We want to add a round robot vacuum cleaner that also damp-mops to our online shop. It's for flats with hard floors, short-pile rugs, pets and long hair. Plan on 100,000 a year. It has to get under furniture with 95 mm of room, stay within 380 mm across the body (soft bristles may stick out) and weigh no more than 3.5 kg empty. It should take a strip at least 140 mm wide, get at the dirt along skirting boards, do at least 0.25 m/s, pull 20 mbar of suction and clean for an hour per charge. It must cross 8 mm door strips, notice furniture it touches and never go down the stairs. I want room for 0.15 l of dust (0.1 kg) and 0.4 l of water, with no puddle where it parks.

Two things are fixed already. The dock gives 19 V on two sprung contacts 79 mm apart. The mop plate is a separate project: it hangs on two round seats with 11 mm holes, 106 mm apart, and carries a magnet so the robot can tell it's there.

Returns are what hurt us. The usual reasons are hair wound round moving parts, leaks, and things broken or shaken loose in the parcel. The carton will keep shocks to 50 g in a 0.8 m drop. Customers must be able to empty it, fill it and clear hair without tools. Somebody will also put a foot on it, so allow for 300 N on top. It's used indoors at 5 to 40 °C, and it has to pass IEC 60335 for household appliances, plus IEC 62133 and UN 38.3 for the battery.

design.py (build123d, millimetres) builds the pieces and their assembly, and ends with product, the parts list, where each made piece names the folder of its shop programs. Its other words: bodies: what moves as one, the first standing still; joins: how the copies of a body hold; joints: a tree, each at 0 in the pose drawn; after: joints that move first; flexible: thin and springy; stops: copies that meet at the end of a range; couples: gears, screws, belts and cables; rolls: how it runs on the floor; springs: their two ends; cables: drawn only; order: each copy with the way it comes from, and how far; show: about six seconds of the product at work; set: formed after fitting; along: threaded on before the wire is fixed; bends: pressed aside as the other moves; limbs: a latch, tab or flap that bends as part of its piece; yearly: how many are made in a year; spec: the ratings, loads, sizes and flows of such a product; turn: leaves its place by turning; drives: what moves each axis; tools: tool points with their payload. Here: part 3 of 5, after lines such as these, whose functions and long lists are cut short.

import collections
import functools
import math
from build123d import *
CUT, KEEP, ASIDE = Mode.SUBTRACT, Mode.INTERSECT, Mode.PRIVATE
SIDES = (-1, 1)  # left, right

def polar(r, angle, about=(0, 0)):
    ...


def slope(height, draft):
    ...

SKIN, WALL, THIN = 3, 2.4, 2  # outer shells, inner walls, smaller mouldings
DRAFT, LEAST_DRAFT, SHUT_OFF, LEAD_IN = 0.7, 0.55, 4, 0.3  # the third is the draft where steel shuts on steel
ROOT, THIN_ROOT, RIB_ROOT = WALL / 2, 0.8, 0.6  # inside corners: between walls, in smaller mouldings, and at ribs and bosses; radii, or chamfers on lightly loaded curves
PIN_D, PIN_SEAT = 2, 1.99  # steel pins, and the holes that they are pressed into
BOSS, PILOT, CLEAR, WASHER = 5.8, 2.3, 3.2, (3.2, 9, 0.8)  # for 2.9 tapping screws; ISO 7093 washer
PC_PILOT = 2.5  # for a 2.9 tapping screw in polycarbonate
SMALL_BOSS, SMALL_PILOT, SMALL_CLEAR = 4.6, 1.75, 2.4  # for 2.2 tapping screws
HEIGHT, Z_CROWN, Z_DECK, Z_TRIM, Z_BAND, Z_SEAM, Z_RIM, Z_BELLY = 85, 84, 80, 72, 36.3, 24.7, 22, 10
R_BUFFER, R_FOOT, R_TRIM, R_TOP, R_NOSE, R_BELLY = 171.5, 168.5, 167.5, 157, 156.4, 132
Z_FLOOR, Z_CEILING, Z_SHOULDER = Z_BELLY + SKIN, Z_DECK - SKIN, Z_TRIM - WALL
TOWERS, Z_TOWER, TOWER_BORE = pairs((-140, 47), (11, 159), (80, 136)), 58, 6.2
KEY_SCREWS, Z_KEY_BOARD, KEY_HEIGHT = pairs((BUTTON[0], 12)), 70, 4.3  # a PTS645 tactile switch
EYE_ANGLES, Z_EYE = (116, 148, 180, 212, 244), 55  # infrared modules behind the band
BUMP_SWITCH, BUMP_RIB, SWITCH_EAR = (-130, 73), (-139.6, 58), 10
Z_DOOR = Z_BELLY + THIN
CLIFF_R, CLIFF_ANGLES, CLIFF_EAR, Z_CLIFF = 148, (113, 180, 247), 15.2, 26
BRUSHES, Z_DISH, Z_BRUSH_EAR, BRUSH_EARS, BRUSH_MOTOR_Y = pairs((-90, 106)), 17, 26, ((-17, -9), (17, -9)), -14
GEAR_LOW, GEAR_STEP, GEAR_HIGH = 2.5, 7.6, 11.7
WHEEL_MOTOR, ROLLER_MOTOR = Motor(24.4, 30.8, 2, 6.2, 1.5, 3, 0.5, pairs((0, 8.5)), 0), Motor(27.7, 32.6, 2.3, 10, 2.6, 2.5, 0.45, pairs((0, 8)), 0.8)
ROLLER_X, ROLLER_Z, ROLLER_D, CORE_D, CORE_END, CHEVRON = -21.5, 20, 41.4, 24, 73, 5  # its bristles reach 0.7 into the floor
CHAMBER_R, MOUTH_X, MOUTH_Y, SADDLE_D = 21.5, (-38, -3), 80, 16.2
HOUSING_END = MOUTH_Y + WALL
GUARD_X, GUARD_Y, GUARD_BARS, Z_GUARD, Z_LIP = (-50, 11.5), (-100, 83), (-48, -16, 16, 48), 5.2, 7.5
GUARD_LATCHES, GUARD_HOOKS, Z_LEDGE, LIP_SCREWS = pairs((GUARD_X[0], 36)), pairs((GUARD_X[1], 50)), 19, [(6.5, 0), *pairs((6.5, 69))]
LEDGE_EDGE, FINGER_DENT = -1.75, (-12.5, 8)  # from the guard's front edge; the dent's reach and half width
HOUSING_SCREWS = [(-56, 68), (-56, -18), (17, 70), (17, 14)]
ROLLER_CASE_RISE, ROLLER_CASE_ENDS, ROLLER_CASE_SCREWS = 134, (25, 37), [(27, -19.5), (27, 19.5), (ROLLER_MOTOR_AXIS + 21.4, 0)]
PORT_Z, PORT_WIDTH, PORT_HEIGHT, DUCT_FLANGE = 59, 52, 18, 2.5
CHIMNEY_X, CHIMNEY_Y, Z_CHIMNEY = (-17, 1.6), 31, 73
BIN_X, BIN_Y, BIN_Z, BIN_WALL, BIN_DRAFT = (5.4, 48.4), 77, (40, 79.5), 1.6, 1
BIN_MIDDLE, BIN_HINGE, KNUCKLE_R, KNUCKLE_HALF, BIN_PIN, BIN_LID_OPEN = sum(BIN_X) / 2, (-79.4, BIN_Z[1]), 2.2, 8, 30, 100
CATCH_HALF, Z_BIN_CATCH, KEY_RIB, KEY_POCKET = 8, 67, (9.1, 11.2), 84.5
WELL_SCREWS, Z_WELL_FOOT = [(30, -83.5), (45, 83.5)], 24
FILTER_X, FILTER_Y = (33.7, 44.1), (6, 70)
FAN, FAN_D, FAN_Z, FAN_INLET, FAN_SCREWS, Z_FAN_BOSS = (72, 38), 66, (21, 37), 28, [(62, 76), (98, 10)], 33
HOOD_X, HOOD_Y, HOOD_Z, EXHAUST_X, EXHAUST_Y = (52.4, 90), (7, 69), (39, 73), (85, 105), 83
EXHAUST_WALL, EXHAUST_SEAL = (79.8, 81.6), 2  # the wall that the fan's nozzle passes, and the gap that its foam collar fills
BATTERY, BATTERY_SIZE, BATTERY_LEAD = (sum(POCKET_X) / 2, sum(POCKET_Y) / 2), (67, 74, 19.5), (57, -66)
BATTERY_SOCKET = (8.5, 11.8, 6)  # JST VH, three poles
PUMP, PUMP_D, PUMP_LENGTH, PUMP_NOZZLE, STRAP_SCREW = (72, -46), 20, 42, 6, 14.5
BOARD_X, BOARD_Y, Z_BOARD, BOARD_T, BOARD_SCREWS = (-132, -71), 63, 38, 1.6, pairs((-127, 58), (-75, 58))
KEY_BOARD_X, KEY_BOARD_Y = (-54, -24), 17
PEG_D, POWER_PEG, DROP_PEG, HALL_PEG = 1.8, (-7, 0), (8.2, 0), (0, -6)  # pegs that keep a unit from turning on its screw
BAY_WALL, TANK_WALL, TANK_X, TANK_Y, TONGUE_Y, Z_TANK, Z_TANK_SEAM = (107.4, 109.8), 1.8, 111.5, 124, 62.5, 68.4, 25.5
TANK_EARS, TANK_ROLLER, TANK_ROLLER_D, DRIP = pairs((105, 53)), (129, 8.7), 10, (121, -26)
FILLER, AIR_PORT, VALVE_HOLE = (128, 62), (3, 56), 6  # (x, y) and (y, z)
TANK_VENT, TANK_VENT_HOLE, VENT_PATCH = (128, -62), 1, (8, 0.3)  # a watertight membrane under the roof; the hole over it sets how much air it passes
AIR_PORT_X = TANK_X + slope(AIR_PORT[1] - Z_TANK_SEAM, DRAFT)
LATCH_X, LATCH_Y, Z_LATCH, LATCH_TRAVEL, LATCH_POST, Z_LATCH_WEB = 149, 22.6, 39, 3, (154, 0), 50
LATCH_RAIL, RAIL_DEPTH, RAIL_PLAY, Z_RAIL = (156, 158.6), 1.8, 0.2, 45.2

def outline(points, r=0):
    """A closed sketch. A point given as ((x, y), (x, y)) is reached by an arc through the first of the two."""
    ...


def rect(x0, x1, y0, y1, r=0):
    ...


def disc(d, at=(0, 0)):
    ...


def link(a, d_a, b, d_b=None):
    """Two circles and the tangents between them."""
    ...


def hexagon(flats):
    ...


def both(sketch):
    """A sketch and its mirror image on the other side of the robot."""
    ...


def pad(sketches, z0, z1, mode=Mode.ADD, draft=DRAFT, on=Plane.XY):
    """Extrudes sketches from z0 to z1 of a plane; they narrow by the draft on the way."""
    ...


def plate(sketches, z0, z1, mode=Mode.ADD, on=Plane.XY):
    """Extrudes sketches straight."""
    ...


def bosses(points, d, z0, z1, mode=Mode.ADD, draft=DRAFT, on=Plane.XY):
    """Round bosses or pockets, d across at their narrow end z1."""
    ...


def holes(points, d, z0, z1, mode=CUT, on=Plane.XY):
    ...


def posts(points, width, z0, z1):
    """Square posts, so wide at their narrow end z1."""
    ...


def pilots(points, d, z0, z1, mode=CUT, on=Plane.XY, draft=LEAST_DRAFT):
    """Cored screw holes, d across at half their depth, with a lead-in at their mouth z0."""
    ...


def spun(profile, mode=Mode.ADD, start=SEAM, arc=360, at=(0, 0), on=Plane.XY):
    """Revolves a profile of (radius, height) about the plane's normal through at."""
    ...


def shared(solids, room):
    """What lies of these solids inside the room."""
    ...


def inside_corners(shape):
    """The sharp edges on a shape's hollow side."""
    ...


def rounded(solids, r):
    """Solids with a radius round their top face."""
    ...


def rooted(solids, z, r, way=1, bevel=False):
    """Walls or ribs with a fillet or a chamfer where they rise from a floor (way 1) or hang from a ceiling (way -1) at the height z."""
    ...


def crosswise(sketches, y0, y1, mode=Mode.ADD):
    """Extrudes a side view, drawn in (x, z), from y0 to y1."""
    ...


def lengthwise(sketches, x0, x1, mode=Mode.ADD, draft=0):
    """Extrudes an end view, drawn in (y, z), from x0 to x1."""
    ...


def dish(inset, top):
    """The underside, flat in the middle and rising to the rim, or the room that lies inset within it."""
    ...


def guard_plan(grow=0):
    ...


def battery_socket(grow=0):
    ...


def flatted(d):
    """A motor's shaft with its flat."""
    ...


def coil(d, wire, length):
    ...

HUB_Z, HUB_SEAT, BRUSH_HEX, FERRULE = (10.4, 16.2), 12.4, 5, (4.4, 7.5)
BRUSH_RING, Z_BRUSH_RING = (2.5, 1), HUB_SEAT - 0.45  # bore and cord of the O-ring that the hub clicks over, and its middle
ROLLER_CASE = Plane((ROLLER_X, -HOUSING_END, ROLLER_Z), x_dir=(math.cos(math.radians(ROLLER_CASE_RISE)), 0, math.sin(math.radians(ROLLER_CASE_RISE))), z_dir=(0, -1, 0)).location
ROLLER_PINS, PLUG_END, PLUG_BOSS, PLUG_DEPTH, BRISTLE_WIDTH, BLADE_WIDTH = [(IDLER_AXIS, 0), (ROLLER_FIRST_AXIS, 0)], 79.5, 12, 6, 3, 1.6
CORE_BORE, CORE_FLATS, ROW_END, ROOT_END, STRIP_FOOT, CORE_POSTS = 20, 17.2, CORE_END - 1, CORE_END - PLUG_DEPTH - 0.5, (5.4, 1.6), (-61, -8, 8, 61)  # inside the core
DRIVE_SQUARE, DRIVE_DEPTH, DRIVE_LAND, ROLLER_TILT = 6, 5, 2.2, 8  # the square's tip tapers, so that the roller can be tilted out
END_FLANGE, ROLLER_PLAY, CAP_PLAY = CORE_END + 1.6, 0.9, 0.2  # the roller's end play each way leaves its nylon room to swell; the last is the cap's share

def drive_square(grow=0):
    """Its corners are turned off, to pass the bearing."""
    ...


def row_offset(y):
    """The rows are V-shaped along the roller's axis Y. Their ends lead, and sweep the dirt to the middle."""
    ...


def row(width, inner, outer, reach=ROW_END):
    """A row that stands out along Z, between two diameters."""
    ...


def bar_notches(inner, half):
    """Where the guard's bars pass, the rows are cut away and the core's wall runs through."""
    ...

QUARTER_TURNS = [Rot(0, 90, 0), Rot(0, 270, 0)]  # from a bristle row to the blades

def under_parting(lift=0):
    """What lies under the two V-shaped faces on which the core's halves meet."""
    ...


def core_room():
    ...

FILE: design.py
def make_roller_core():
    """One of two like halves. A bristle row goes into its slots from inside, and the blades' roots are shut in between the halves."""
    foot = CORE_BORE - 2 * STRIP_FOOT[1]
    with BuildPart() as part:
        crosswise(disc(CORE_D), -CORE_END, CORE_END)
        add(under_parting() + core_room(), mode=CUT)
        slits = [row(BRISTLE_WIDTH + 0.1, CORE_BORE - 2, CORE_D + 2), *(turn * row(BLADE_WIDTH - 0.1, CORE_FLATS - 2, CORE_D + 2) for turn in QUARTER_TURNS)]
        add([slit.cut(*bar_notches(10, 1.3)) for slit in slits], mode=CUT)
        backing = posts([(-row_offset(y), y) for y in CORE_POSTS], 1.7, CORE_D / 2, -CORE_D / 2)  # for the other half's bristle row
        add(shared(backing, crosswise(disc(foot - 0.1), -100, 100, ASIDE)[0].fuse(*shared(crosswise(disc(CORE_D - 2), -100, 100, ASIDE), plate(rect(-20, 20, -100, 100), 0, 20, ASIDE)[0]))))
    return part.part


def make_blade():
    """It stands out along X. Its T-shaped root lies behind the core's wall, and a bead on the wall's outside."""
    flat, turn = CORE_FLATS / 2 - 0.1, QUARTER_TURNS[0]
    with BuildPart() as part:
        add([turn * row(BLADE_WIDTH, 12, ROLLER_D - 1), turn * row(3, CORE_D + 0.1, CORE_D + 2)])
        add(bar_notches(CORE_FLATS - 0.4, 1.4), mode=CUT)
        add(shared([turn * row(4.4, 2, CORE_BORE - 0.1, ROOT_END)], plate(rect(0, flat, -100, 100), -20, 20, ASIDE)[0]))
        plate([rect(0, flat - 2.6, -100, 100), *both(rect(0, flat + 0.2, ROOT_END, 100))], -20, 20, CUT)
    return part.part


def make_bristle_row():
    """Tufts in a strip with a T-shaped foot."""
    spots = [(row_offset(y), y) for y in (3.2 * k for k in range(-21, 22)) if all(abs(y - bar) > 2.9 for bar in GUARD_BARS)]
    width, thick = STRIP_FOOT
    with BuildPart() as part:
        add(row(BRISTLE_WIDTH, CORE_BORE, CORE_D + 0.6, ROW_END - 0.1))
        add(bar_notches(10, 1.4), mode=CUT)
        add(row(width, CORE_BORE - 2 * thick, CORE_BORE, ROOT_END))
        add([holes([(x, y)], 2.7, math.sqrt((CORE_D / 2 - 0.5) ** 2 - x * x), math.sqrt((ROLLER_D / 2) ** 2 - (abs(x) + 1.35) ** 2), ASIDE)[0] for x, y in spots])
    return part.part


def make_roller_end():
    """Z is the roller's axis, from its middle. Two flats key its spigot in the core."""
    tip = CORE_END - PLUG_DEPTH

    def spigot(inset):
        r, y = CORE_BORE / 2 - inset, CORE_FLATS / 2 - inset
        x = math.sqrt(r * r - y * y)
        return outline([(x, -y), ((r, 0), (x, y)), (-x, y), ((-r, 0), (-x, -y))])

    with BuildPart() as part:
        spun([(0, CORE_END), (14, CORE_END), (14, END_FLANGE), (PLUG_BOSS / 2, END_FLANGE), (PLUG_BOSS / 2 - 0.05, PLUG_END - 0.4), (PLUG_BOSS / 2 - 0.4, PLUG_END), (0, PLUG_END)])
        pad(spigot(0.04), CORE_END, tip)
        pad(spigot(1.7), tip, CORE_END - 1, CUT)
        pad(drive_square(0.08), PLUG_END, PLUG_END - DRIVE_DEPTH - ROLLER_PLAY, CUT, LEAST_DRAFT)
    return part.part


def make_roller_cap():
    r, mouth, floor, seat = SADDLE_D / 2 - 0.1, END_FLANGE + ROLLER_PLAY - CAP_PLAY, PLUG_END + ROLLER_PLAY - 0.1, MOUTH_Y - CAP_PLAY
    with BuildPart() as part:
        spun([(0, floor), (PLUG_BOSS / 2 + 0.1, floor), (PLUG_BOSS / 2 + 0.15, mouth + 0.3), (PLUG_BOSS / 2 + 0.45, mouth), (r + 0.1, mouth), (r + 0.1, MOUTH_Y - 2), (r, seat), (r - 0.05, HOUSING_END - 0.4), (r - 0.45, HOUSING_END), (0, HOUSING_END)])
        plate([rect(side * 7, side * 11, -3, 3) for side in SIDES], MOUTH_Y - 2, seat)  # bear on the end wall
        plate([rect(side * 7, side * 11, 0.2 - THIN, THIN - 0.2) for side in SIDES], seat, HOUSING_END - 0.4)  # lie in its notches, and keep the cap from turning
    return part.part


def port(y=0, grow=0):
    return rect(y - PORT_WIDTH / 2 - grow, y + PORT_WIDTH / 2 + grow, PORT_Z - PORT_HEIGHT / 2 - grow, PORT_Z + PORT_HEIGHT / 2 + grow, 3 + grow)


def housing_room(grow=0):
    """The roller's chamber and its chimney, or with grow their outside."""
    barrel = shared(crosswise(disc(2 * (CHAMBER_R + grow), (ROLLER_X, ROLLER_Z)), -90, 90, ASIDE), pad(rect(-60, 20, -MOUTH_Y - 1.2 * grow, MOUTH_Y + 1.2 * grow), ROLLER_Z, 50, ASIDE)[0])[0]
    less = THIN - grow
    chimney = pad(rect(CHIMNEY_X[0] + less, CHIMNEY_X[1] - less, less - CHIMNEY_Y, CHIMNEY_Y - less, 1.6 + grow), ROLLER_Z, Z_CHIMNEY - less, ASIDE)
    ends = barrel.edges().filter_by(lambda edge: abs((edge @ 0.5).Y) > MOUTH_Y / 2 and (edge @ 0.5).Z > ROLLER_Z + 1)
    return [barrel if grow else barrel.chamfer(RIB_ROOT, None, ends), *rounded(chimney, THIN_ROOT + grow)]


def housing_saddles():
    notches = crosswise(rect(ROLLER_X - 11.2, ROLLER_X + 11.2, ROLLER_Z - THIN, ROLLER_Z + THIN), MOUTH_Y - 1, HOUSING_END + 5, ASIDE)
    return crosswise(disc(SADDLE_D, (ROLLER_X, ROLLER_Z)), -HOUSING_END - 2, HOUSING_END + 5, ASIDE) + notches


ROLLER_CASE_BOSSES = [(p.X, p.Z) for p in ((ROLLER_CASE * Pos(*at)).position for at in ROLLER_CASE_SCREWS[:2])]


def housing_pilots():
    return pilots(ROLLER_CASE_BOSSES, SMALL_PILOT, HOUSING_END, HOUSING_END - 7.5, ASIDE, Plane.XZ)


def make_roller_housing():
    with BuildPart() as part:
        plate(rect(GUARD_X[0] - 2.6, GUARD_X[1] + 2.4, -HOUSING_END, GUARD_Y[1] + 2.6), ROLLER_Z, ROLLER_Z + THIN)
        plate([rect(x - 4, x + 4, y - 4, y + 4, 1.5) for x, y in HOUSING_SCREWS], ROLLER_Z + THIN, ROLLER_Z + 2 * THIN)
        plate([rect(x + (3 if x < 0 else -3), x + (8 if x < 0 else -8), y - 4, y + 4) for x, y in HOUSING_SCREWS], ROLLER_Z + THIN, ROLLER_Z + 2 * THIN)
        add(housing_room(THIN))
        fillet(inside_corners(part.part).filter_by(lambda edge: edge.length > 50), THIN_ROOT)
        for x, z in ROLLER_CASE_BOSSES:
            pad(rect(x - 2.6, x + 2.6, -HOUSING_END, 9 - HOUSING_END), ROLLER_Z + (1 if z > 40 else THIN), z + 2.5, draft=LEAST_DRAFT)
        plate(rect(ROLLER_CASE_BOSSES[1][0] - 2.6, GUARD_X[0], -HOUSING_END, 9 - HOUSING_END), ROLLER_Z, ROLLER_Z + THIN)
        add(housing_room() + housing_saddles() + housing_pilots(), mode=CUT)
        lengthwise(port(), CHIMNEY_X[1] - 4, CHIMNEY_X[1] + 1, CUT)
        plate([rect(x - 4, x + 4.8, y - 6, y + 6) for x, y in GUARD_LATCHES + GUARD_HOOKS], ROLLER_Z, ROLLER_Z + THIN + THIN_ROOT, CUT)
        holes(HOUSING_SCREWS, CLEAR, ROLLER_Z, ROLLER_Z + 2 * THIN)
    return part.part


GUARD_RIM, Z_LATCH_BOW, Z_LATCH_LIP, SNAP_PLAY = 12, 28, (9.6, 10.8), 0.1


def guard_underside(lift=0):
    """All that lies above the guard's underside, or above a level within its floor."""
    step = MOUTH_X[1] - lift
    return crosswise(outline([(GUARD_X[0] - 3, 10.2 + lift), (MOUTH_X[0], Z_GUARD + lift), (step, Z_GUARD + lift), (step, Z_LIP + lift), (GUARD_X[1] + 3, Z_LIP + lift), (GUARD_X[1] + 3, 30), (GUARD_X[0] - 3, 30)]), -110, 110, ASIDE)[0]


def make_guard():
    chamber = lambda grow: rect(ROLLER_X - CHAMBER_R - grow, ROLLER_X + CHAMBER_R + grow, -MOUTH_Y - grow, MOUTH_Y + grow)
    with BuildPart() as part:
        pad(guard_plan(), GUARD_RIM, Z_GUARD - 1)
        add(guard_underside(), mode=KEEP)
        walls, above_floor = pad(chamber(2.3), Z_GUARD, ROLLER_Z, ASIDE), guard_underside(THIN)
        add(shared(walls, guard_underside(1)))
        for room in (pad(guard_plan(-1.6), GUARD_RIM, Z_GUARD, ASIDE)[0].cut(*walls), pad(chamber(0.25), ROLLER_Z, Z_GUARD, ASIDE)[0]):
            room = shared([room], above_floor)[0]
            add(room.fillet(RIB_ROOT, room.edges().filter_by(Axis.Y).filter_by(lambda edge: edge.length > 2 * MOUTH_Y - 1 and Z_GUARD < (edge @ 0.5).Z < GUARD_RIM - 2)), mode=CUT)
        add(shared(bosses(LIP_SCREWS, SMALL_BOSS, Z_LIP, 14.2, ASIDE), guard_underside(1)))
        plate(rect(ROLLER_X - CHAMBER_R - 2, ROLLER_X + CHAMBER_R + 2, MOUTH_Y + 1, GUARD_Y[1] - 1), GUARD_RIM - 2.4, GUARD_RIM)
        pad(rect(MOUTH_X[0], MOUTH_X[1] + 0.1, -MOUTH_Y, MOUTH_Y), Z_GUARD - 1, Z_LIP + THIN + 0.5, CUT)
        for y in GUARD_BARS:
            crosswise(outline([(MOUTH_X[0] - 1, Z_GUARD + 0.4), (MOUTH_X[0], Z_GUARD), (-12, Z_GUARD), (-7.5, Z_LIP + 0.2), (MOUTH_X[1] + 1, Z_LIP + 0.2), (MOUTH_X[1] + 1, Z_LIP + THIN), (-8, Z_LIP + THIN), (-12.5, Z_GUARD + 1.8), (MOUTH_X[0] - 1, Z_GUARD + 1.8)]), y - 0.6, y + 0.6)
        catch, ledge = ROLLER_Z + SNAP_PLAY, Z_LEDGE + SNAP_PLAY
        hook = [(0, GUARD_RIM), (0.1, catch), (0.9, catch), (0.88, catch + 0.5), (-0.1, catch + 3), (-0.85, catch + 3), (-1.15, GUARD_RIM)]
        face, bow, (tip, lip) = LEDGE_EDGE + 0.25, Z_LATCH_BOW, Z_LATCH_LIP
        latch = [(face - 2.2, tip), (face - 2.2, lip), (face, lip + 0.2), (face, ledge), (face - 1.05, ledge), (face - 1.03, ledge + 0.5), (face + 0.05, ledge + 3), (face + 0.1, bow - 1), (face + 1.1, bow), (3.4, bow), (4.4, bow - 1),
                 (4.5, ROLLER_Z), (5, ROLLER_Z), (5, 9), (3.05, 9), (2.85, bow - 2.2), (2.3, bow - 1.6), (0.75, bow - 1.6), (0.2, bow - 2.2), (0.02, tip)]
        plate([rect(x - 1, x + 3.05, y - 6, y + 6) for x, y in GUARD_LATCHES], Z_GUARD, GUARD_RIM, CUT)
        # the rear hooks lie over the chassis' collar; the front latches are bows: a finger presses each free end back, and draws the guard out by its lip
        for x, y in GUARD_HOOKS:
            add(shared(crosswise(outline([(x + u, z) for u, z in hook]), y - 5, y + 5, ASIDE), pad(rect(x - 4, x + 4, y - 4, y + 4), GUARD_RIM, catch + 4, ASIDE, SHUT_OFF)[0]))
        for x, y in GUARD_LATCHES:
            plan = rect(x - 6, x + 7, y - 5, y + 5)
            add(shared(crosswise(outline([(x + u, z) for u, z in latch]), y - 6, y + 6, ASIDE), pad(plan, GUARD_RIM, bow + 1, ASIDE, SHUT_OFF)[0].fuse(*plate(plan, Z_GUARD, GUARD_RIM, ASIDE))))
        add(housing_saddles(), mode=CUT)
        pilots(LIP_SCREWS, SMALL_PILOT, Z_LIP, 13.2)
        add(pad(rect(-49, -45.6, -16, 16, 1), Z_GUARD, GUARD_RIM, ASIDE)[0].cut(guard_underside(0.7)), mode=CUT)  # grip
    return part.part


LIP_PROFILE = [(3, Z_LIP + 0.1), (MOUTH_X[1] - 0.8, Z_LIP + 0.1), (-7.4, 1.6), (-6.5, 1.1), (MOUTH_X[1] - 0.1, Z_LIP - 1.1), (1.8, Z_LIP - 1.1), (1.8, Z_LIP - 1.8), (3, Z_LIP - 1.8)]
LIP_Y, Z_LIP_SEAT = MOUTH_Y - 0.4, 5.8


def make_floor_lip():
    with BuildPart() as part:
        crosswise(outline(LIP_PROFILE), -LIP_Y, LIP_Y)
    return part.part


def make_lip_bar():
    low = Z_LIP - 3
    with BuildPart() as part:
        crosswise(outline([(MOUTH_X[1] + 0.4, Z_LIP - 1), (MOUTH_X[1] + 0.4, low + 0.6), (MOUTH_X[1] + 1.4, low), (GUARD_X[1] - 2, low), (GUARD_X[1] - 0.1, low + 1.6), (GUARD_X[1] - 0.1, Z_LIP), (3.2, Z_LIP), (3.2, Z_LIP - 1.8), (1.7, Z_LIP - 1.8), (1.7, Z_LIP - 1)]), -GUARD_Y[1] + 0.2, GUARD_Y[1] - 0.2)
        holes(LIP_SCREWS, 4.8, low, Z_LIP_SEAT)
        holes(LIP_SCREWS, SMALL_CLEAR, Z_LIP_SEAT, Z_LIP)
    return part.part


# ---------------------------------------------------------------- bin and air path
def bin_plan(grow=0):
    return rect(BIN_X[0] - grow, BIN_X[1] + grow, -BIN_Y - grow, BIN_Y + grow, 4 + grow)


def bin_room(grow, floor, top=BIN_Z[1]):
    return pad(bin_plan(grow), top, floor, ASIDE, BIN_DRAFT)


def bin_face(end, z):
    """x of the bin's front (0) or rear (1) outside at a height."""
    return BIN_X[end] + (1 - 2 * end) * slope(BIN_Z[1] - z, BIN_DRAFT)


Z_WELL_TOP, BIN_GATE = Z_CEILING - 0.2, (BIN_MIDDLE + 4, -8)
LOOM_FORK = (15, -101, -89, 64.6)  # x, sides and floor of the slot that holds the looms to the rear


def well_ports():
    return [pad(rect(x - 6, x + 6, y - PORT_WIDTH / 2 - 4.9, y + PORT_WIDTH / 2 + 4.9), Z_WELL_TOP, PORT_Z - PORT_HEIGHT / 2 - 2.6, ASIDE, SHUT_OFF)[0] for x, y in zip(BIN_X, (0, FAN[1]))]


def loom_slot():
    x, y0, y1, floor = LOOM_FORK
    return pad(rect(x - 2, x + 2, y0 - 0.7, y1 + 0.7), Z_WELL_TOP, floor, ASIDE, SHUT_OFF)


def well_sockets():
    return bosses(WELL_SCREWS, TOWER_BORE, Z_WELL_TOP, Z_WELL_FOOT + THIN, ASIDE, LEAST_DRAFT)


def key_pocket(grow=0):
    """Only the well's right end has it. It takes the bin's two ribs and the catch between them, so the bin fits one way round."""
    half = KEY_RIB[1] + 0.8 + grow
    return rect(BIN_MIDDLE - half, BIN_MIDDLE + half, BIN_Y - 10, KEY_POCKET + grow, 1 + grow)


def well_room():
    return [*bin_room(0.5, BIN_Z[0], Z_WELL_TOP), *pad(key_pocket(), Z_WELL_TOP, BIN_Z[0], ASIDE)]


def make_bin_well():
    with BuildPart() as part:
        add(bin_room(2.3, BIN_Z[0] - THIN, Z_WELL_TOP))
        pad(key_pocket(1.8), Z_WELL_TOP, BIN_Z[0] - THIN)
        bosses(WELL_SCREWS, TOWER_BORE + 3.4, Z_WELL_TOP, Z_WELL_FOOT, draft=LEAST_DRAFT)
        pad([rect(x - 2.5, x + 2.5, math.copysign(BIN_Y - 2, y), math.copysign(BIN_Y + 4, y)) for x, y in WELL_SCREWS], Z_WELL_TOP, BIN_Z[0] - THIN)
        x, y, _, floor = LOOM_FORK
        pad(rect(x - 1, x + 1, y - 2.4, -BIN_Y), Z_WELL_TOP, floor - 3.6)
        add(well_room(), mode=CUT)
        fillet(inside_corners(part.part).filter_by_position(Axis.Z, BIN_Z[0] - 0.1, BIN_Z[0] + 0.1), THIN_ROOT)
        add(well_ports() + well_sockets() + loom_slot(), mode=CUT)
        holes(WELL_SCREWS, CLEAR, Z_WELL_FOOT, Z_WELL_FOOT + THIN)
        holes([BIN_GATE], 8, BIN_Z[0] - 0.5, BIN_Z[0])  # clears the bin's gate mark
    return part.part


def bin_windows():
    """The inlet and the outlet."""
    return [*lengthwise(port(0, -2), BIN_X[0] + 2.6, -20, ASIDE), *lengthwise(port(FAN[1], -2), BIN_X[1] - 2.3, 70, ASIDE)]


def bin_pin_holes(*sizes):
    """The front and the rear half of the hinge's bore."""
    return [lengthwise(disc(d, BIN_HINGE), BIN_MIDDLE, end, ASIDE)[0] for d, end in zip(sizes, (-20, 70))]


def make_bin():
    floor = BIN_Z[0] + BIN_WALL
    with BuildPart() as part:
        add(bin_room(0, BIN_Z[0]))
        chamfer(part.faces().sort_by(Axis.Z)[0].edges(), 1)  # leads it in between the ducts' seals
        pad([rect(BIN_MIDDLE + side * KEY_RIB[0], BIN_MIDDLE + side * KEY_RIB[1], BIN_Y - 1.5, BIN_Y + 4) for side in SIDES], BIN_Z[1], BIN_Z[0] + 1.6, draft=LEAST_DRAFT)
        pad(rect(BIN_MIDDLE - KEY_RIB[0] - 0.5, BIN_MIDDLE + KEY_RIB[0] + 0.5, BIN_Y - 1, BIN_Y + 1.1), BIN_Z[1], Z_BIN_CATCH, draft=LEAST_DRAFT)  # the catch's barb lies under it
        y, z = BIN_HINGE
        for side in SIDES:
            lengthwise([disc(2 * KNUCKLE_R, BIN_HINGE), rect(y, 1 - BIN_Y, z - KNUCKLE_R, z)], BIN_MIDDLE + side * (KNUCKLE_HALF + 0.2), BIN_MIDDLE + side * BIN_PIN / 2)
        add(bin_room(-BIN_WALL, floor) + bin_pin_holes(PIN_SEAT, PIN_D + 0.05), mode=CUT)
        # the vane turns the air away from the filter and sets it swirling in the left half
        inner, outer = ([polar(r, angle, (BIN_X[0], 19.6)) for angle in (87, 45, 0)] for r in (20.4, 22.2))
        pad(outline([inner[0], (inner[1], inner[2]), (inner[2][0], -26), (outer[2][0], -26), outer[2], (outer[1], outer[0])]), floor - 0.5, 66, draft=LEAST_DRAFT)
        rails = [outline([(BIN_X[1] - 1.2, y + 0.5 * out), (FILTER_X[0] - 0.3, y + 0.5 * out), (FILTER_X[0] - 0.3, y - 2 * out), (FILTER_X[0] - 2.4, y - 2 * out), (FILTER_X[0] - 2.4, y + 2.6 * out), (BIN_X[1] - 1.2, y + 2.6 * out)]) for y, out in zip(FILTER_Y, SIDES)]
        pad(rails, floor - 0.5, BIN_Z[1] - 4, draft=LEAST_DRAFT)
        chamfer(inside_corners(part.part).filter_by_position(Axis.Z, floor - 0.1, PORT_Z + 2).filter_by(lambda edge: (edge @ 0.5).Y < BIN_Y - 1 or edge.length > 20), RIB_ROOT)
        add(bin_windows(), mode=CUT)
    return part.part


def finger_wells(grow=0):
    middle = BIN_MIDDLE - 6.3
    return pad([rect(middle - 9 - grow, middle + 9 + grow, side * (3 - grow), side * (21 + grow), 3 + grow) for side in SIDES], BIN_Z[1] + BIN_WALL, BIN_Z[1] - 6 - grow, ASIDE, 2)


CATCH_FACE, CATCH_T, Z_CATCH_TAB = BIN_Y + 1.3, 1.3, Z_BIN_CATCH - 8


def catch_taper():
    """The catch narrows towards its tab."""
    return pad(rect(BIN_MIDDLE - CATCH_HALF, BIN_MIDDLE + CATCH_HALF, BIN_Y - 10, KEY_POCKET + 3), BIN_Z[1] + BIN_WALL, Z_CATCH_TAB, ASIDE, SHUT_OFF)[0]


def make_bin_lid():
    """Hinged at the left end. At the right a fingertip goes under the catch's flared tab, which frees the barb and lifts the lid."""
    low, top, face, barb, (y, z) = BIN_Z[1], BIN_Z[1] + BIN_WALL, CATCH_FACE, Z_BIN_CATCH - 0.15, BIN_HINGE
    catch = [(BIN_Y - 1, low), (face, low), (face, barb), (face - 1.15, barb), (face - 1.15, barb - 0.5), (face, barb - 3), (face + 3.8, Z_CATCH_TAB), (face + 5.2, Z_CATCH_TAB), (face + 5.2, Z_CATCH_TAB + 0.6),
             (face + CATCH_T + 0.1, barb - 2.4), (face + CATCH_T - 0.05, top - 0.8), (face + 0.4, top), (BIN_Y - 1, top)]
    reach = -BIN_Y + slope(3.5, BIN_DRAFT) - y
    heel = polar(math.hypot(reach, 3.5), -math.degrees(math.atan2(3.5, reach)) - BIN_LID_OPEN, BIN_HINGE)  # meets the bin's wall when the lid is open
    with BuildPart() as part:
        plate(bin_plan(), low, top)
        pad(bin_plan(-BIN_WALL - 0.1), low, low - 2.8, draft=2)
        plate(bin_plan(-BIN_WALL - 1.5), low - 2.8, low, CUT)
        add(finger_wells(BIN_WALL))
        add(finger_wells(), mode=CUT)
        chamfer(inside_corners(part.part).filter_by_position(Axis.Y, -BIN_Y / 2, BIN_Y / 2).filter_by_position(Axis.X, BIN_X[0] + 4, BIN_X[1] - 4), RIB_ROOT)
        add(shared(lengthwise(outline(catch), *BIN_X, ASIDE), catch_taper()))
        lengthwise([disc(2 * KNUCKLE_R, BIN_HINGE), rect(y, 1 - BIN_Y, low, top), outline([heel, (y, heel[1]), (y, low), (heel[0], low)])], BIN_MIDDLE - KNUCKLE_HALF, BIN_MIDDLE + KNUCKLE_HALF)
        add(bin_pin_holes(PIN_D + 0.2, PIN_D + 0.2), mode=CUT)
    return part.part


FLAP_T, FLAP_TOP, FLAP_SIZE = 0.5, 73, (52, 23)
FLAP_PLACE = Pos(bin_face(0, FLAP_TOP) + BIN_WALL, 0, FLAP_TOP) * Rot(0, -BIN_DRAFT, 0) * Plane.YZ.location


def make_flap():
    with BuildPart() as part:
        plate(rect(-FLAP_SIZE[0] / 2, FLAP_SIZE[0] / 2, -FLAP_SIZE[1], 0, 2), 0, FLAP_T)
    return part.part


FILTER_Z = (BIN_Z[0] + BIN_WALL, BIN_Z[1] - 3.4)
FILTER_HALF = ((FILTER_Y[1] - FILTER_Y[0]) / 2, (FILTER_Z[1] - FILTER_Z[0]) / 2)
FILTER_DEPTH, GRID_T, SPONGE_T, PLEAT_DEPTH, PLEATS, FLEECE_T = FILTER_X[1] - FILTER_X[0], 1.3, 3, 6, 19, 0.4
FILTER_PLACE = Pos(FILTER_X[0], sum(FILTER_Y) / 2, FILTER_Z[0] + 0.2) * Rot(0, BIN_DRAFT, 0) * Pos(0, 0, FILTER_HALF[1]) * Plane.YZ.location  # it leans with the bin's wall


def filter_plan(inset=0):
    w, h = (v - inset for v in FILTER_HALF)
    return rect(-w, w, -h, h, 3 - min(inset, 2))


def make_filter_frame():
    with BuildPart() as part:
        pad(filter_plan(), FILTER_DEPTH, 0)
        pad(filter_plan(1.5), FILTER_DEPTH, GRID_T, CUT)
        plate([rect(x - 1.6, x + 1.6, side * 0.8, side * 14, 0.5) for x in (4.6 * k for k in range(-6, 7)) for side in SIDES], 0, GRID_T, CUT)  # the coarse mesh
        edge, end = FILTER_HALF[0], FILTER_HALF[1] - 3
        wedge = [(v, -0.28 - slope(v + FILTER_HALF[1], BIN_DRAFT + LEAST_DRAFT)) for v in (end, -end)]
        for side in SIDES:  # runners that wedge behind the bin's rails
            lengthwise(outline([(-end, 0), (end, 0), *wedge]), side * (edge - 1.8), side * (edge - 0.4))
    return part.part


def make_sponge():
    with BuildPart() as part:
        plate(filter_plan(1.2), 0, SPONGE_T)
    return part.part


def make_filter_gasket():
    """Squeezed by a third against the bin's rear wall, so that no air passes the filter by."""
    with BuildPart() as part:
        plate(filter_plan(), 0, GASKET_T)
        plate(filter_plan(4), 0, GASKET_T, CUT)
    return part.part


def duct_plan(grow):
    return Pos(0, -PORT_Z) * port(0, grow)


def make_air_duct():
    """Its spigot plugs into a port on -Z; its flange carries the seal."""
    with BuildPart() as part:
        plate(duct_plan(0.25), -THIN, 0)
        plate(duct_plan(2.4), 0, DUCT_FLANGE)
        plate(duct_plan(-1.6), -THIN, DUCT_FLANGE, CUT)
    return part.part


def make_duct_seal():
    """Squeezed by a third against the bin."""
    with BuildPart() as part:
        plate(duct_plan(2.4), 0, GASKET_T)
        plate(duct_plan(-1.6), 0, GASKET_T, CUT)
    return part.part


def hood_plan(inset=0):
    return rect(HOOD_X[0] + inset, HOOD_X[1] - inset, HOOD_Y[0] + inset, HOOD_Y[1] - inset, max(3.4 - inset, 1))


def hood_room():
    return rounded(pad(hood_plan(THIN), HOOD_Z[0], HOOD_Z[1] - THIN, ASIDE), THIN_ROOT)


def fan_ears(d):
    return [link(at, d, (min(at[0], HOOD_X[1] - 5), min(max(at[1], HOOD_Y[0] + 6), HOOD_Y[1] - 5)), d + 1) for at in FAN_SCREWS]


def make_fan_hood():
    with BuildPart() as part:
        add(rounded(pad(hood_plan(), *HOOD_Z, ASIDE), WALL))
        plate(fan_ears(8), HOOD_Z[0], HOOD_Z[0] + THIN)
        add(hood_room(), mode=CUT)
        lengthwise(port(FAN[1]), HOOD_X[0] - 1, HOOD_X[0] + 4, CUT)
        bars = [rect(HOOD_X[0] + 4.6, HOOD_X[0] + 10, FAN[1] + y - 0.9, FAN[1] + y + 0.9) for y in (-15, -5, 5, 15)]
        pad(bars, HOOD_Z[1] - THIN, PORT_Z - PORT_HEIGHT / 2, draft=LEAST_DRAFT)  # keep a finger from the impeller when the bin is out
        holes(FAN_SCREWS, CLEAR, HOOD_Z[0], HOOD_Z[0] + THIN)
    return part.part


GASKET_T, PAD_FOAM_T, COLLAR_T = 3, 2, 5


def make_fan_gasket():
    with BuildPart() as part:
        plate(hood_plan(-0.5), 0, GASKET_T)
        plate(hood_plan(3.5), 0, GASKET_T, CUT)
    return part.part


def make_foam_pad():
    with BuildPart() as part:
        plate(disc(28), 0, PAD_FOAM_T)
    return part.part


def make_exhaust_foam():
    """A collar round the fan's nozzle, squeezed by a third in the exhaust wall."""
    w, h, rim = (EXHAUST_X[1] - EXHAUST_X[0]) / 2, (FAN_Z[1] - FAN_Z[0]) / 2, 1.5 * EXHAUST_SEAL
    with BuildPart() as part:
        plate(rect(-w - rim, w + rim, -h - rim, h + rim, 1), 0, COLLAR_T)
        plate(rect(-w, w, -h, h), 0, COLLAR_T, CUT)
    return part.part


# ---------------------------------------------------------------- water tank and pump
def tank_plan(inset=0):
    r, y = R_FOOT - inset, TANK_Y - 2.6 * inset
    x = math.sqrt(r * r - y * y)
    return outline([(TANK_X + inset, -y), (x, -y), ((r, 0), (x, y)), (TANK_X + inset, y)])


def tank_room():
    return pad(tank_plan(TANK_WALL), Z_TANK_SEAM, Z_TANK - TANK_WALL, ASIDE)


def latch_rails(grow=0):
    return rect(LATCH_RAIL[0] - grow, LATCH_RAIL[1] + grow, -LATCH_Y - RAIL_DEPTH - grow, LATCH_Y + RAIL_DEPTH + grow)


def latch_recess(grow=0):
    """With a groove down each side, which keeps the latch from tilting."""
    low, half = Z_LATCH - LATCH_TRAVEL - grow, LATCH_Y + 0.3 + grow
    foot = half - slope(Z_TANK - low - 6, DRAFT)
    rounded = lengthwise(rect(-foot - 0.1, foot + 0.1, low, Z_RAIL + 20, 6.2 + grow), 140, 195, ASIDE)[0].fuse(*plate(rect(140, 195, -40, 40), low + 6.2 + grow, Z_TANK, ASIDE))
    recess = shared(pad(rect(LATCH_X - 0.7 - grow, 190, -half, half), Z_TANK, low - 1, ASIDE), rounded)[0]
    return [recess.fuse(*pad(latch_rails(RAIL_PLAY + grow), Z_TANK, Z_RAIL - LATCH_TRAVEL - 0.5 - grow, ASIDE))]


def tank_rebate():
    return plate(tank_plan(TANK_WALL / 2 - 0.05), Z_TANK_SEAM, Z_TANK_SEAM + 1.2, ASIDE)


def air_hole():
    return lengthwise(disc(VALVE_HOLE, AIR_PORT), TANK_X + TANK_WALL + 1, 90, ASIDE)


Z_FILLER = Z_TANK - TANK_WALL


def filler_dent(d):
    """Longer than the plug, so that a nail gets under its flange."""
    return link(FILLER, d, (FILLER[0], FILLER[1] + 8))


def make_tank_top():
    with BuildPart() as part:
        shell = pad(tank_plan(), Z_TANK_SEAM, Z_TANK, ASIDE)[0]
        add(shell.fillet(1.2, shell.faces().sort_by(Axis.Z)[-1].edges()))
        add(tank_room()[0].cut(*latch_recess(TANK_WALL)), mode=CUT)
        corners = inside_corners(part.part)
        fillet(corners - corners.filter_by_position(Axis.X, LATCH_RAIL[0] - 3, LATCH_RAIL[1] + 3).filter_by_position(Axis.Z, Z_LATCH, Z_FILLER - 1), THIN_ROOT)  # but not along the rails' grooves
        plate(filler_dent(26), Z_FILLER - TANK_WALL, Z_FILLER)
        add(latch_recess(), mode=CUT)
        fillet(inside_corners(part.part).filter_by_position(Axis.Y, -1, 1), RIB_ROOT)  # the recess's floor
        pad(both(rect(TANK_X + 1.2, TANK_X + 8, 95.3, 96.7)), Z_FILLER + 0.5, 50)  # ribs under the roof
        bosses([LATCH_POST], BOSS, Z_LATCH - LATCH_TRAVEL, Z_LATCH_WEB + THIN, draft=LEAST_DRAFT)
        pilots([LATCH_POST], PC_PILOT, Z_LATCH_WEB + THIN, Z_LATCH_WEB - 8)
        plate(filler_dent(22), Z_FILLER, Z_TANK, CUT)
        holes([FILLER], 14, Z_FILLER - TANK_WALL, Z_FILLER)
        holes([TANK_VENT], TANK_VENT_HOLE, Z_FILLER, Z_TANK)
        add(air_hole() + tank_rebate(), mode=CUT)
    return part.part


def tray_body(inset, top, r=0):
    """The tank's underside: flat over the chassis' wings, with a tongue that follows the belly. The room inside it has corners of the radius r."""
    tongue = shared(pad(rect(TANK_X + inset, 180, inset - TONGUE_Y, TONGUE_Y - inset), Z_RIM + inset + 1, Z_BELLY - 1, ASIDE), dish(inset, Z_SEAM + 2))
    wings = pad(tank_plan(inset), top, Z_RIM + inset, ASIDE)[0]
    if r:
        wings = wings.fillet(r, wings.faces().sort_by(Axis.Z)[0].edges())
        tongue = [solid.fillet(r, [edge for face in solid.faces().filter_by(GeomType.PLANE) if 0 < abs(face.normal_at().Z) < 0.1 for edge in face.edges() if (edge @ 0.5).Z < Z_RIM]) for solid in tongue]
    return wings.fuse(*shared(tongue, pad(tank_plan(inset + 0.3), Z_TANK_SEAM, Z_BELLY - 1, ASIDE)[0]))


def tray_hollows(grow=0):
    """The curved finger recess, the roller's pocket, and the channels along which its axle is pushed in."""
    x, z = TANK_ROLLER
    near, far, half = 138 - grow, 155 + grow, 18 + 0.4 * grow
    grip = outline([polar(near, -half), polar(far, -half), ((far, 0), polar(far, half)), polar(near, half), ((near, 0), polar(near, -half))], 3 + grow)
    return [*rounded(pad(grip, Z_BELLY - 1, 19.5 + grow, ASIDE), THIN_ROOT + grow), *pad(rect(x - 5.7 - grow, x + 5.7 + 1.4 * grow, -4.4 - grow, 4.4 + grow), Z_BELLY - 1, z + 5.7 + grow, ASIDE),
            *pad(both(rect(x - 3 - grow, x + 3 + grow, 6.8 - 1.5 * grow, 21 + grow, 0.8 + grow)), Z_BELLY - 1, Z_BELLY + 1.5 + grow, ASIDE)]


def tank_axle_holes():
    return [crosswise(disc(PIN_SEAT, TANK_ROLLER), side * 4.2, side * 150, ASIDE)[0] for side in SIDES]


def make_tank_tray():
    x, z = TANK_ROLLER
    with BuildPart() as part:
        add(tray_body(0, Z_TANK_SEAM))
        add(shared(rooted(pad(rect(TANK_X + 1, 152, -TONGUE_Y, TONGUE_Y), Z_RIM + 1, Z_RIM - 1, ASIDE), Z_RIM, RIB_ROOT, -1), pad(rect(TANK_X + 2, 149, -TANK_Y, TANK_Y), Z_RIM + 1, Z_BELLY, ASIDE)[0]))  # where the tongue leaves the wings
        plate(tank_plan(TANK_WALL / 2 + 0.05), Z_TANK_SEAM, Z_TANK_SEAM + 1.2)  # the tongue that is welded into the top's rebate
        add(tray_body(TANK_WALL, Z_TANK_SEAM + 1.2, THIN_ROOT).cut(*tray_hollows(TANK_WALL)), mode=CUT)
        add(tray_hollows(), mode=CUT)
        for side in SIDES:  # the roller's lugs with their ramps, and ribs across the recess
            crosswise(outline([(x - 14, Z_BELLY + 0.5), (x - 14, Z_BELLY), (x - 4.5, z - 3.6), (x, z - 3), (polar(3, -45, (x, z)), (x + 3, z)), (x + 3.1, Z_BELLY + 0.5)]), side * 4.4, side * 6.6)
            crosswise(outline([(137.5, 20), (137.5, 16.5), (155.5, 18.6), (155.5, 20)]), side * 4.8, side * 6.2)
        plate([link(at, 18, (TANK_X + 1, at[1]), 18).intersect(rect(90, TANK_X + 1, -70, 70)).faces()[0] for at in TANK_EARS], Z_BELLY, Z_DOOR)  # seats of the mop plate
        add(shared(pad(both(rect(155.6, R_FOOT, 4.65, 6.35)), Z_BELLY, Z_TANK_SEAM - 0.5, ASIDE), tray_body(TANK_WALL / 2, Z_TANK_SEAM)))  # the ribs run on to the rim inside
        bosses([(DRIP[0], DRIP[1] - 8.5)], 3.2, Z_BELLY, Z_BELLY - 0.9, draft=20)  # a pip that keeps the cloth off the valve
        holes(TANK_EARS, 11, Z_BELLY, Z_DOOR)
        holes([DRIP], VALVE_HOLE, Z_BELLY, Z_BELLY + TANK_WALL)
        add(tank_axle_holes(), mode=CUT)
    return part.part


def make_tank_roller():
    r = TANK_ROLLER_D / 2
    with BuildPart() as part:
        spun([(PIN_D / 2 + 0.1, 0), (PIN_D / 2 + 0.15, 4), (r - 1, 4), (r - 0.1, 3), (r, 0)])
        mirror(about=Plane.XY)
    return part.part


Z_LATCH_TOP, Z_HOOK, HOOK_RAMP, SCOOP_X, Z_SCOOP_TOP = Z_TANK - 0.2, Z_TRIM - 0.6, 16, 160.9, 62


def latch_plan(inset=0, back=LATCH_X):
    r, y = R_FOOT - 0.55 - inset, LATCH_Y - inset
    x = math.sqrt(r * r - y * y)
    return outline([(back, -y), (x, -y), ((r, 0), (x, y)), (back, y)])


def latch_pockets():
    """Open from above: the room of its screw, and the inside of the bar over the scoop."""
    return [*pad(rect(LATCH_X - 3, SCOOP_X - THIN, THIN - LATCH_Y, LATCH_Y - THIN), Z_LATCH_TOP, Z_LATCH_WEB + THIN, ASIDE), *pad(latch_plan(THIN, LATCH_X - 3), Z_LATCH_TOP, Z_SCOOP_TOP + THIN, ASIDE)]

def latch_underside():
    return pad(rect(LATCH_X - 3, SCOOP_X - THIN, 2.4 - LATCH_Y, LATCH_Y - 2.4), Z_LATCH - 1, Z_LATCH_WEB, ASIDE)


def latch_ends():
    """Ahead of the side walls, whose front ends lean back towards their foot."""
    return pad(both(rect(LATCH_X - 5, LATCH_X, LATCH_Y - THIN - 1.5, LATCH_Y + 5)), Z_LATCH_TOP, Z_LATCH - 1, ASIDE, -SHUT_OFF)


def latch_scoop():
    return lengthwise(rect(2.2 - LATCH_Y, LATCH_Y - 2.2, Z_LATCH + THIN - 0.2, Z_SCOOP_TOP + 0.2, 4.2), 190, SCOOP_X, ASIDE, DRAFT)


def make_tank_latch():
    with BuildPart() as part:
        lengthwise(rect(0.2 - LATCH_Y, LATCH_Y - 0.2, Z_LATCH, Z_RAIL + 20, 6.2), 140, 180)
        plate(rect(140, 180, -40, 40), Z_RAIL, Z_LATCH_TOP)
        pad(latch_plan(), Z_LATCH_TOP, Z_LATCH, KEEP)
        pad(latch_rails(), Z_LATCH_TOP, Z_RAIL)
        add(latch_pockets() + latch_underside(), mode=CUT)
        foot, crest = LATCH_X + 0.4, SCOOP_X - 0.5
        ramp = crosswise(outline([(foot, Z_LATCH_WEB), (162, Z_LATCH_WEB), (162, Z_HOOK), (crest, Z_HOOK), (foot, Z_HOOK - slope(crest - foot, HOOK_RAMP))]), -10, 10, ASIDE)[0]
        add(shared(pad(both(rect(foot, SCOOP_X + 0.3, 5.5, 7.6)), Z_LATCH_WEB + 1, Z_HOOK, ASIDE, LEAST_DRAFT), ramp))  # the hooks, with a long ramp that the shell presses down
        add(latch_scoop(), mode=CUT)
        chamfer(inside_corners(part.part).filter_by_position(Axis.Y, 1 - LATCH_Y, LATCH_Y - 1).filter_by_position(Axis.X, foot + 1, R_FOOT), THIN_ROOT)
        add(latch_ends(), mode=CUT)
        holes([LATCH_POST], WASHER[1] + 0.3, Z_LATCH_WEB - 1, Z_LATCH_WEB)  # flat seats for its spring and its washer
        holes([LATCH_POST], WASHER[1] + 0.3, Z_LATCH_WEB + THIN, Z_LATCH_WEB + THIN + 1)
        holes([LATCH_POST], BOSS + 0.8, Z_LATCH_WEB, Z_LATCH_WEB + THIN)
    return part.part


LATCH_SPRING = (8.4, 0.6, Z_LATCH_WEB - Z_LATCH + LATCH_TRAVEL)  # outside, wire, fitted length


def make_latch_spring():
    return coil(*LATCH_SPRING)


def make_fill_plug():
    with BuildPart() as part:
        spun([(0, Z_FILLER - 3), (5.2, Z_FILLER - 3), (5.3, Z_TANK - 0.2), (10.6, Z_TANK - 0.2), (10.6, Z_FILLER), (7.3, Z_FILLER), (7.3, Z_FILLER - TANK_WALL), (7.7, Z_FILLER - TANK_WALL - 0.5), (6.6, Z_FILLER - 4.6), (0, Z_FILLER - 4.6)])
    return part.part


def make_port_seal():
    """Z runs along the robot's x: a nipple for the hose, a neck in the bay's wall, and a lip that bears on the tank round its air valve."""
    front, back, tip = BAY_WALL[0] + 0.5, BAY_WALL[1] - 0.5, AIR_PORT_X + 1
    with BuildPart() as part:
        spun([(0.8, front - 7), (1.7, front - 7), (1.8, front - 1.6), (6.5, front - 1.6), (6.5, front), (4.7, front), (4.7, back), (6.6, back), (6.5, back + 1), (6.1, tip), (5.3, tip), (5.1, back + 1), (0.9, back + 1)])
    return part.part


def make_pump_strap():
    r = PUMP_D / 2
    with BuildPart() as part:
        crosswise(disc(2 * (r + THIN)), -5, 5)
        pad(rect(-20, 20, -5, 5), 0, r + THIN, KEEP)
        plate(rect(-STRAP_SCREW - 4, STRAP_SCREW + 4, -5, 5, 2), 0, THIN)
        crosswise(disc(2 * r), -6, 6, CUT)
        holes([(side * STRAP_SCREW, 0) for side in SIDES], CLEAR, 0, THIN)
    return part.part


# ---------------------------------------------------------------- boards
def make_main_board():
    with BuildPart() as part:
        plate(rect(*BOARD_X, -BOARD_Y, BOARD_Y, 3), 0, BOARD_T)
        holes(BOARD_SCREWS, 2.7, 0, BOARD_T)
    return part.part


def make_key_board():
    with BuildPart() as part:
        plate(rect(*KEY_BOARD_X, -KEY_BOARD_Y, KEY_BOARD_Y, 2), 0, BOARD_T)
        holes(KEY_SCREWS, 2.7, 0, BOARD_T)
    return part.part


# ---------------------------------------------------------------- bought parts
def screw(d, length, head_d, head_h, point):
    """A pan head screw with a cross recess."""
    r, tip = head_d / 2, (0.25 * d, 0.4 * d) if point else (0.38 * d, 0.12 * d)
    with BuildPart() as part:
        spun([(0, -length), (tip[0], -length), (d / 2, tip[1] - length), (d / 2, 0), (r, 0), (r, 0.6 * head_h), (0.72 * r, head_h), (0, head_h)])
        plate([rect(-0.55 * r, 0.55 * r, -0.12 * r, 0.12 * r), rect(-0.12 * r, 0.12 * r, -0.55 * r, 0.55 * r)], 0.45 * head_h, head_h, CUT)
    return part.part


@functools.cache
def make_tapping_screw(d, length):
    return screw(d, length, *{2.9: (5.5, 2.4), 2.2: (4.2, 1.8)}[d], True)


@functools.cache
def make_machine_screw(d, length):
    return screw(d, length, *{3: (5.6, 2.4), 2.5: (5, 2.1)}[d], False)


def turned(profile):
    with BuildPart() as part:
        spun(profile)
    return part.part


def make_pin(d, length):
    return turned([(0, 0), (0.4 * d, 0), (d / 2, 0.1 * d), (d / 2, length - 0.1 * d), (0.4 * d, length), (0, length)])


def make_ring(bore, outside, height):
    return turned([(bore / 2, 0), (outside / 2, 0), (outside / 2, height), (bore / 2, height)])


def make_knurled_pin(d, length, knurl):
    with BuildPart() as part:
        add(make_pin(d, length))
        # the knurl stands 0.2 over the shank and cuts into the plastic; it is drawn as it sits in its hole
        plate([Rot(0, 0, 30 * k) * outline([(d / 2 - 0.12, 0), (d / 2 + 0.04, -0.18), (d / 2 + 0.04, 0.18)]) for k in range(12)], 0, knurl, CUT)
    return part.part


def make_fine_filter():
    """Pleated fleece, bonded into a border of the same stuff."""
    half = FILTER_HALF[0] - 2
    folds = [(half * (k / PLEATS - 1), 0.2 + (PLEAT_DEPTH - 1.8) * (k % 2)) for k in range(2 * PLEATS + 1)]
    with BuildPart() as part:
        crosswise(outline(folds + [(x, z + 4 * FLEECE_T) for x, z in folds[::-1]]), -FILTER_HALF[1], FILTER_HALF[1])
        plate(filter_plan(1.6), 0, PLEAT_DEPTH, KEEP)
        add(plate(filter_plan(1.6), 0, PLEAT_DEPTH, ASIDE)[0].cut(*plate(filter_plan(2.6), 0, PLEAT_DEPTH, ASIDE)))
    return part.part


def make_brush_ring():
    """An O-ring in the groove of the brush shaft's tail."""
    inner, half, z = BRUSH_RING[0] / 2, BRUSH_RING[1] / 2, Z_BRUSH_RING
    return turned([(inner, z), ((inner + half, z + half), (inner + 2 * half, z)), ((inner + half, z - half), (inner, z))])


def make_tank_vent():
    d, thick = VENT_PATCH
    with BuildPart() as part:
        plate(disc(d), -thick, 0)
    return part.part


def make_slit_valve():
    """Its flange lies outside on z = 0, its bead inside the tank's wall; the slit in its dome is shut."""
    r = VALVE_HOLE / 2 + 0.3
    return turned([(1.6, -0.9), (4.2, -0.9), (4.5, 0), (r, 0), (r, TANK_WALL), (r + 0.5, TANK_WALL + 0.4), (2.6, 4), (0, 4), (0, 3.5), (1.4, 3.5)])


MOTOR_THREAD = 3.6


def make_motor(motor):
    """Can, magnets, end cap and terminals."""
    r, length, bore, boss = motor.d / 2, motor.length, motor.shaft / 2 + 0.05, motor.boss / 2
    with BuildPart() as part:
        spun([(bore, motor.boss_height), (boss, motor.boss_height), (boss, 0), (r - 0.8, 0), (r, -0.8), (r, -length), (boss, -length), (boss, -length - 1), (bore, -length - 1), (bore, 4 - length), (r - 3.5, 4 - length), (r - 3.5, -4), (bore, -4)])
        holes(motor.screws, motor.thread, -MOTOR_THREAD, 0)
        plate([rect(side * 9 - 0.25, side * 9 + 0.25, -1, 1) for side in SIDES], -length - 3.4, -length)
    return part.part


def make_rotor(motor, encoder):
    """Shaft, armature and commutator; the wheel's carries the encoder's magnet on its tail."""
    r, length, shaft, flat = motor.d / 2 - 4, motor.length, motor.shaft / 2, motor.seat + 2
    with BuildPart() as part:
        spun([(0, flat), (shaft, flat), (shaft, -5), (r, -5), (r, 10 - length), (3, 10 - length), (3, 5 - length), (shaft, 5 - length), (shaft, -length - 1), (0, -length - 1)])
        plate(flatted(motor.shaft), flat, motor.seat + GEAR_STEP)
        if encoder:
            spun([(0, -length - 1), (shaft, -length - 1), (shaft, -length - 5), (7, -length - 5), (7, -length - 7.5), (0, -length - 7.5)])
    return part.part


def make_encoder():
    """Board with two Hall sensors and two keyed sockets, soldered to the motor's terminals."""
    top = -WHEEL_MOTOR.length - 1.2
    with BuildPart() as part:
        plate(disc(23.6), top - 1.2, top)
        holes([(0, 0)], 4, top - 1.2, top)
        plate([rect(side * 9 - 0.28, side * 9 + 0.28, -1.03, 1.03) for side in SIDES], top - 1.2, top, CUT)
        plate([Rot(0, 0, angle) * rect(4, 7, -2, 2) for angle in (135, 225)], top - 2.6, top - 1.2)
        plate(both(rect(-4.5, 4.5, 7.6, 10.8)), top - 5.2, top - 1.2)
    return part.part


Z_GEARMOTOR, Z_BRUSH_MOTOR = Z_DISH + WALL + 0.2, 54


def make_brush_gearmotor():
    with BuildPart() as part:
        plate(link((0, 0), 20, (0, BRUSH_MOTOR_Y), 26), Z_GEARMOTOR, 32)
        plate(link(BRUSH_EARS[0], 7, BRUSH_EARS[1]), Z_BRUSH_EAR + 2, Z_BRUSH_EAR + 4)
        holes([(0, BRUSH_MOTOR_Y)], 24.4, 32, Z_BRUSH_MOTOR, Mode.ADD)
        holes([(0, BRUSH_MOTOR_Y)], 6.2, Z_BRUSH_MOTOR, Z_BRUSH_MOTOR + 1.2, Mode.ADD)
        plate([rect(side * 8 - 0.25, side * 8 + 0.25, BRUSH_MOTOR_Y - 1, BRUSH_MOTOR_Y + 1) for side in SIDES], Z_BRUSH_MOTOR, Z_BRUSH_MOTOR + 3)
        holes(BRUSH_EARS, CLEAR, Z_BRUSH_EAR, Z_BRUSH_EAR + 4)
        spun([(0, Z_GEARMOTOR), (3.05, Z_GEARMOTOR), (3.05, 23), (7.5, 23), (7.5, 27.2), (3.05, 27.2), (3.05, 30), (0, 30)], CUT)
    return part.part


BRUSH_SHAFT_END = HUB_SEAT + 1.6


def make_brush_shaft():
    with BuildPart() as part:
        spun([(0, HUB_Z[1] + 2.6), (3, HUB_Z[1] + 2.6), (3, 23.1), (7.2, 23.1), (7.2, 27.1), (3, 27.1), (3, 29.8), (0, 29.8)])
        plate(hexagon(BRUSH_HEX), BRUSH_SHAFT_END, HUB_Z[1] + 2.6)
        z, r, neck = Z_BRUSH_RING, 1.85, BRUSH_RING[0] / 2 + 0.05  # the tail with its ring's groove
        spun([(0, z - 1.35), (r - 0.3, z - 1.35), (r, z - 1.05), (r, z - 0.7), (neck, z - 0.7), (neck, z + 0.7), (r, z + 0.7), (r, BRUSH_SHAFT_END), (0, BRUSH_SHAFT_END)])
    return part.part


Z_FAN_BASE, Z_FAN_EAR, GROMMET, SPACER_D = Z_DOOR + 0.2 + WALL + 1.4, (FAN_Z[1] - 1.7, FAN_Z[1]), (9, 6.5), 4.5


def make_fan_housing():
    low, high = FAN_Z
    with BuildPart() as part:
        plate([disc(FAN_D, FAN), rect(*EXHAUST_X, FAN[1], EXHAUST_Y)], low, high)
        plate([hood_plan(-0.6), *fan_ears(10)], *Z_FAN_EAR)
        holes([FAN], 32, Z_FAN_BASE, low, Mode.ADD)
        plate([disc(FAN_D - 3, FAN), rect(EXHAUST_X[0] + 1.5, EXHAUST_X[1] - 1.4, FAN[1] + 3, EXHAUST_Y)], low + 1.5, Z_FAN_EAR[0], CUT)
        holes([FAN], FAN_INLET, Z_FAN_EAR[0], high)
        holes([FAN], 3.06, Z_FAN_BASE + 1, low + 1.5)
        holes(FAN_SCREWS, GROMMET[1], *Z_FAN_EAR)
    return part.part


def make_impeller():
    low, high = FAN_Z[0] + 2, Z_FAN_EAR[0] - 0.5
    blade = outline([polar(14, 0), (polar(20, -22), polar(26, -38)), polar(26, -40), (polar(20, -25), polar(14, -4))])
    with BuildPart() as part:
        spun([(0, Z_FAN_BASE + 1.1), (1.5, Z_FAN_BASE + 1.1), (1.5, low), (26.5, low), (26.5, low + 1), (10, low + 1), (7, low + 5), (0, low + 6)])
        plate([Rot(0, 0, 40 * k) * blade for k in range(9)], low + 1, high - 1)
        spun([(FAN_INLET / 2, high - 1), (26.5, high - 1), (26.5, high), (FAN_INLET / 2, high)])
    return part.part


def make_grommet():
    r, neck = (d / 2 for d in GROMMET)
    return turned([(SPACER_D / 2, Z_FAN_BOSS), (r, Z_FAN_BOSS), (r, Z_FAN_EAR[0]), (neck, Z_FAN_EAR[0]), (neck, Z_FAN_EAR[1]), (r, Z_FAN_EAR[1]), (r, HOOD_Z[0]), (SPACER_D / 2, HOOD_Z[0])])


def make_battery():
    """Four 18650 cells side by side in a sleeve, with the protection board along one end and a socket on top."""
    length, width, height = BATTERY_SIZE
    with BuildPart() as part:
        lengthwise([disc(height - 0.4, ((width - height + 0.4) * (k / 3 - 0.5), height / 2)) for k in range(4)], -length / 2 + 0.5, length / 2 - 0.5)
        lengthwise(rect(-width / 2 + 9, width / 2 - 9, 0, height), -length / 2, length / 2)
        plate(Pos(BATTERY_LEAD[0] - BATTERY[0], BATTERY_LEAD[1] - BATTERY[1]) * battery_socket(), height / 2, height + BATTERY_SOCKET[2])
    return part.part


def make_pump():
    r, end = PUMP_D / 2, PUMP_LENGTH / 2
    with BuildPart() as part:
        spun([(0, -end - 1), (2.5, -end - 1), (2.5, -end), (r, -end), (r, end - 12), (r - 0.6, end - 12), (r - 0.6, end - 11), (r, end - 11), (r, end), (1.6, end), (1.6, end + PUMP_NOZZLE), (0.8, end + PUMP_NOZZLE), (0.8, end - 4), (0, end - 4)])
        plate([rect(side * 6 - 0.25, side * 6 + 0.25, -1, 1) for side in SIDES], -end - 3, -end)
    return part.part


def make_cliff_sensor():
    with BuildPart() as part:
        plate(rect(-11, 11, -4, 4, 1), 17.2, Z_CLIFF + 1.6)
        plate(link((8, 0), 6, (CLIFF_EAR, 0)), Z_CLIFF, Z_CLIFF + 1.6)
        plate(rect(-8, 1, -2.2, 2.2), Z_CLIFF + 1.6, Z_CLIFF + 5)  # socket
        plate([rect(side * 1, side * 9.5, -2.8, 2.8, 0.6) for side in SIDES], 17.2, 17.8, CUT)  # emitter's and receiver's windows
        holes([(CLIFF_EAR, 0)], SMALL_CLEAR, Z_CLIFF, Z_CLIFF + 1.6)
    return part.part


def make_eye():
    """Infrared emitter and receiver for obstacles, walls, dock and remote."""
    with BuildPart() as part:
        plate(rect(160.2, 164.4, -5.9, 5.9), Z_EYE, Z_EYE + 9)
        plate(rect(159, 160.2, -8, 8), Z_EYE - 1, Z_EYE + 11)
        lengthwise([disc(4, (y, Z_EYE + 4.5)) for y in (-3, 3)], 164.4, 165)
    return part.part


def make_hall_sensor():
    with BuildPart() as part:
        plate(rect(-4, 4, -8, 8, 1), 0, 1.6)
        plate(rect(-3, 3, 3.5, 7.5), 1.6, 5)
        holes([(0, 0)], SMALL_CLEAR, 0, 1.6)
        holes([HALL_PEG], PEG_D + 0.2, 0, 1.6)
    return part.part


SWITCH_SIZE, LEVER_T = (12.8, 6.5, 5.8), 0.3


def make_bump_switch():
    length, depth, width = SWITCH_SIZE
    with BuildPart() as part:
        plate(rect(-depth / 2, depth / 2, -length / 2, length / 2), 0, width)
        plate(link((2, 0), 6, (SWITCH_EAR, 0)), 0, 1.6)
        plate(both(rect(depth / 2, depth / 2 + 3, 4.6, 5.4)), 2.6, 3.2)
        holes([(SWITCH_EAR, 0)], SMALL_CLEAR, 0, 1.6)
        holes([(0, 0)], PEG_D + 0.2, 0, 1.6)
    return part.part


def make_lever(case, rise, reach):
    """A microswitch's lever, from its root on the case; it stands out along -X."""
    root, half = 0.4 - case[0] / 2, 0.35 * case[2]
    with BuildPart() as part:
        plate(outline([(0, root), (0, root + 1.5), (LEVER_T - rise, reach), (-rise, reach), (-LEVER_T, root + 1.5), (-LEVER_T, root)]), -half, half)
    return part.part
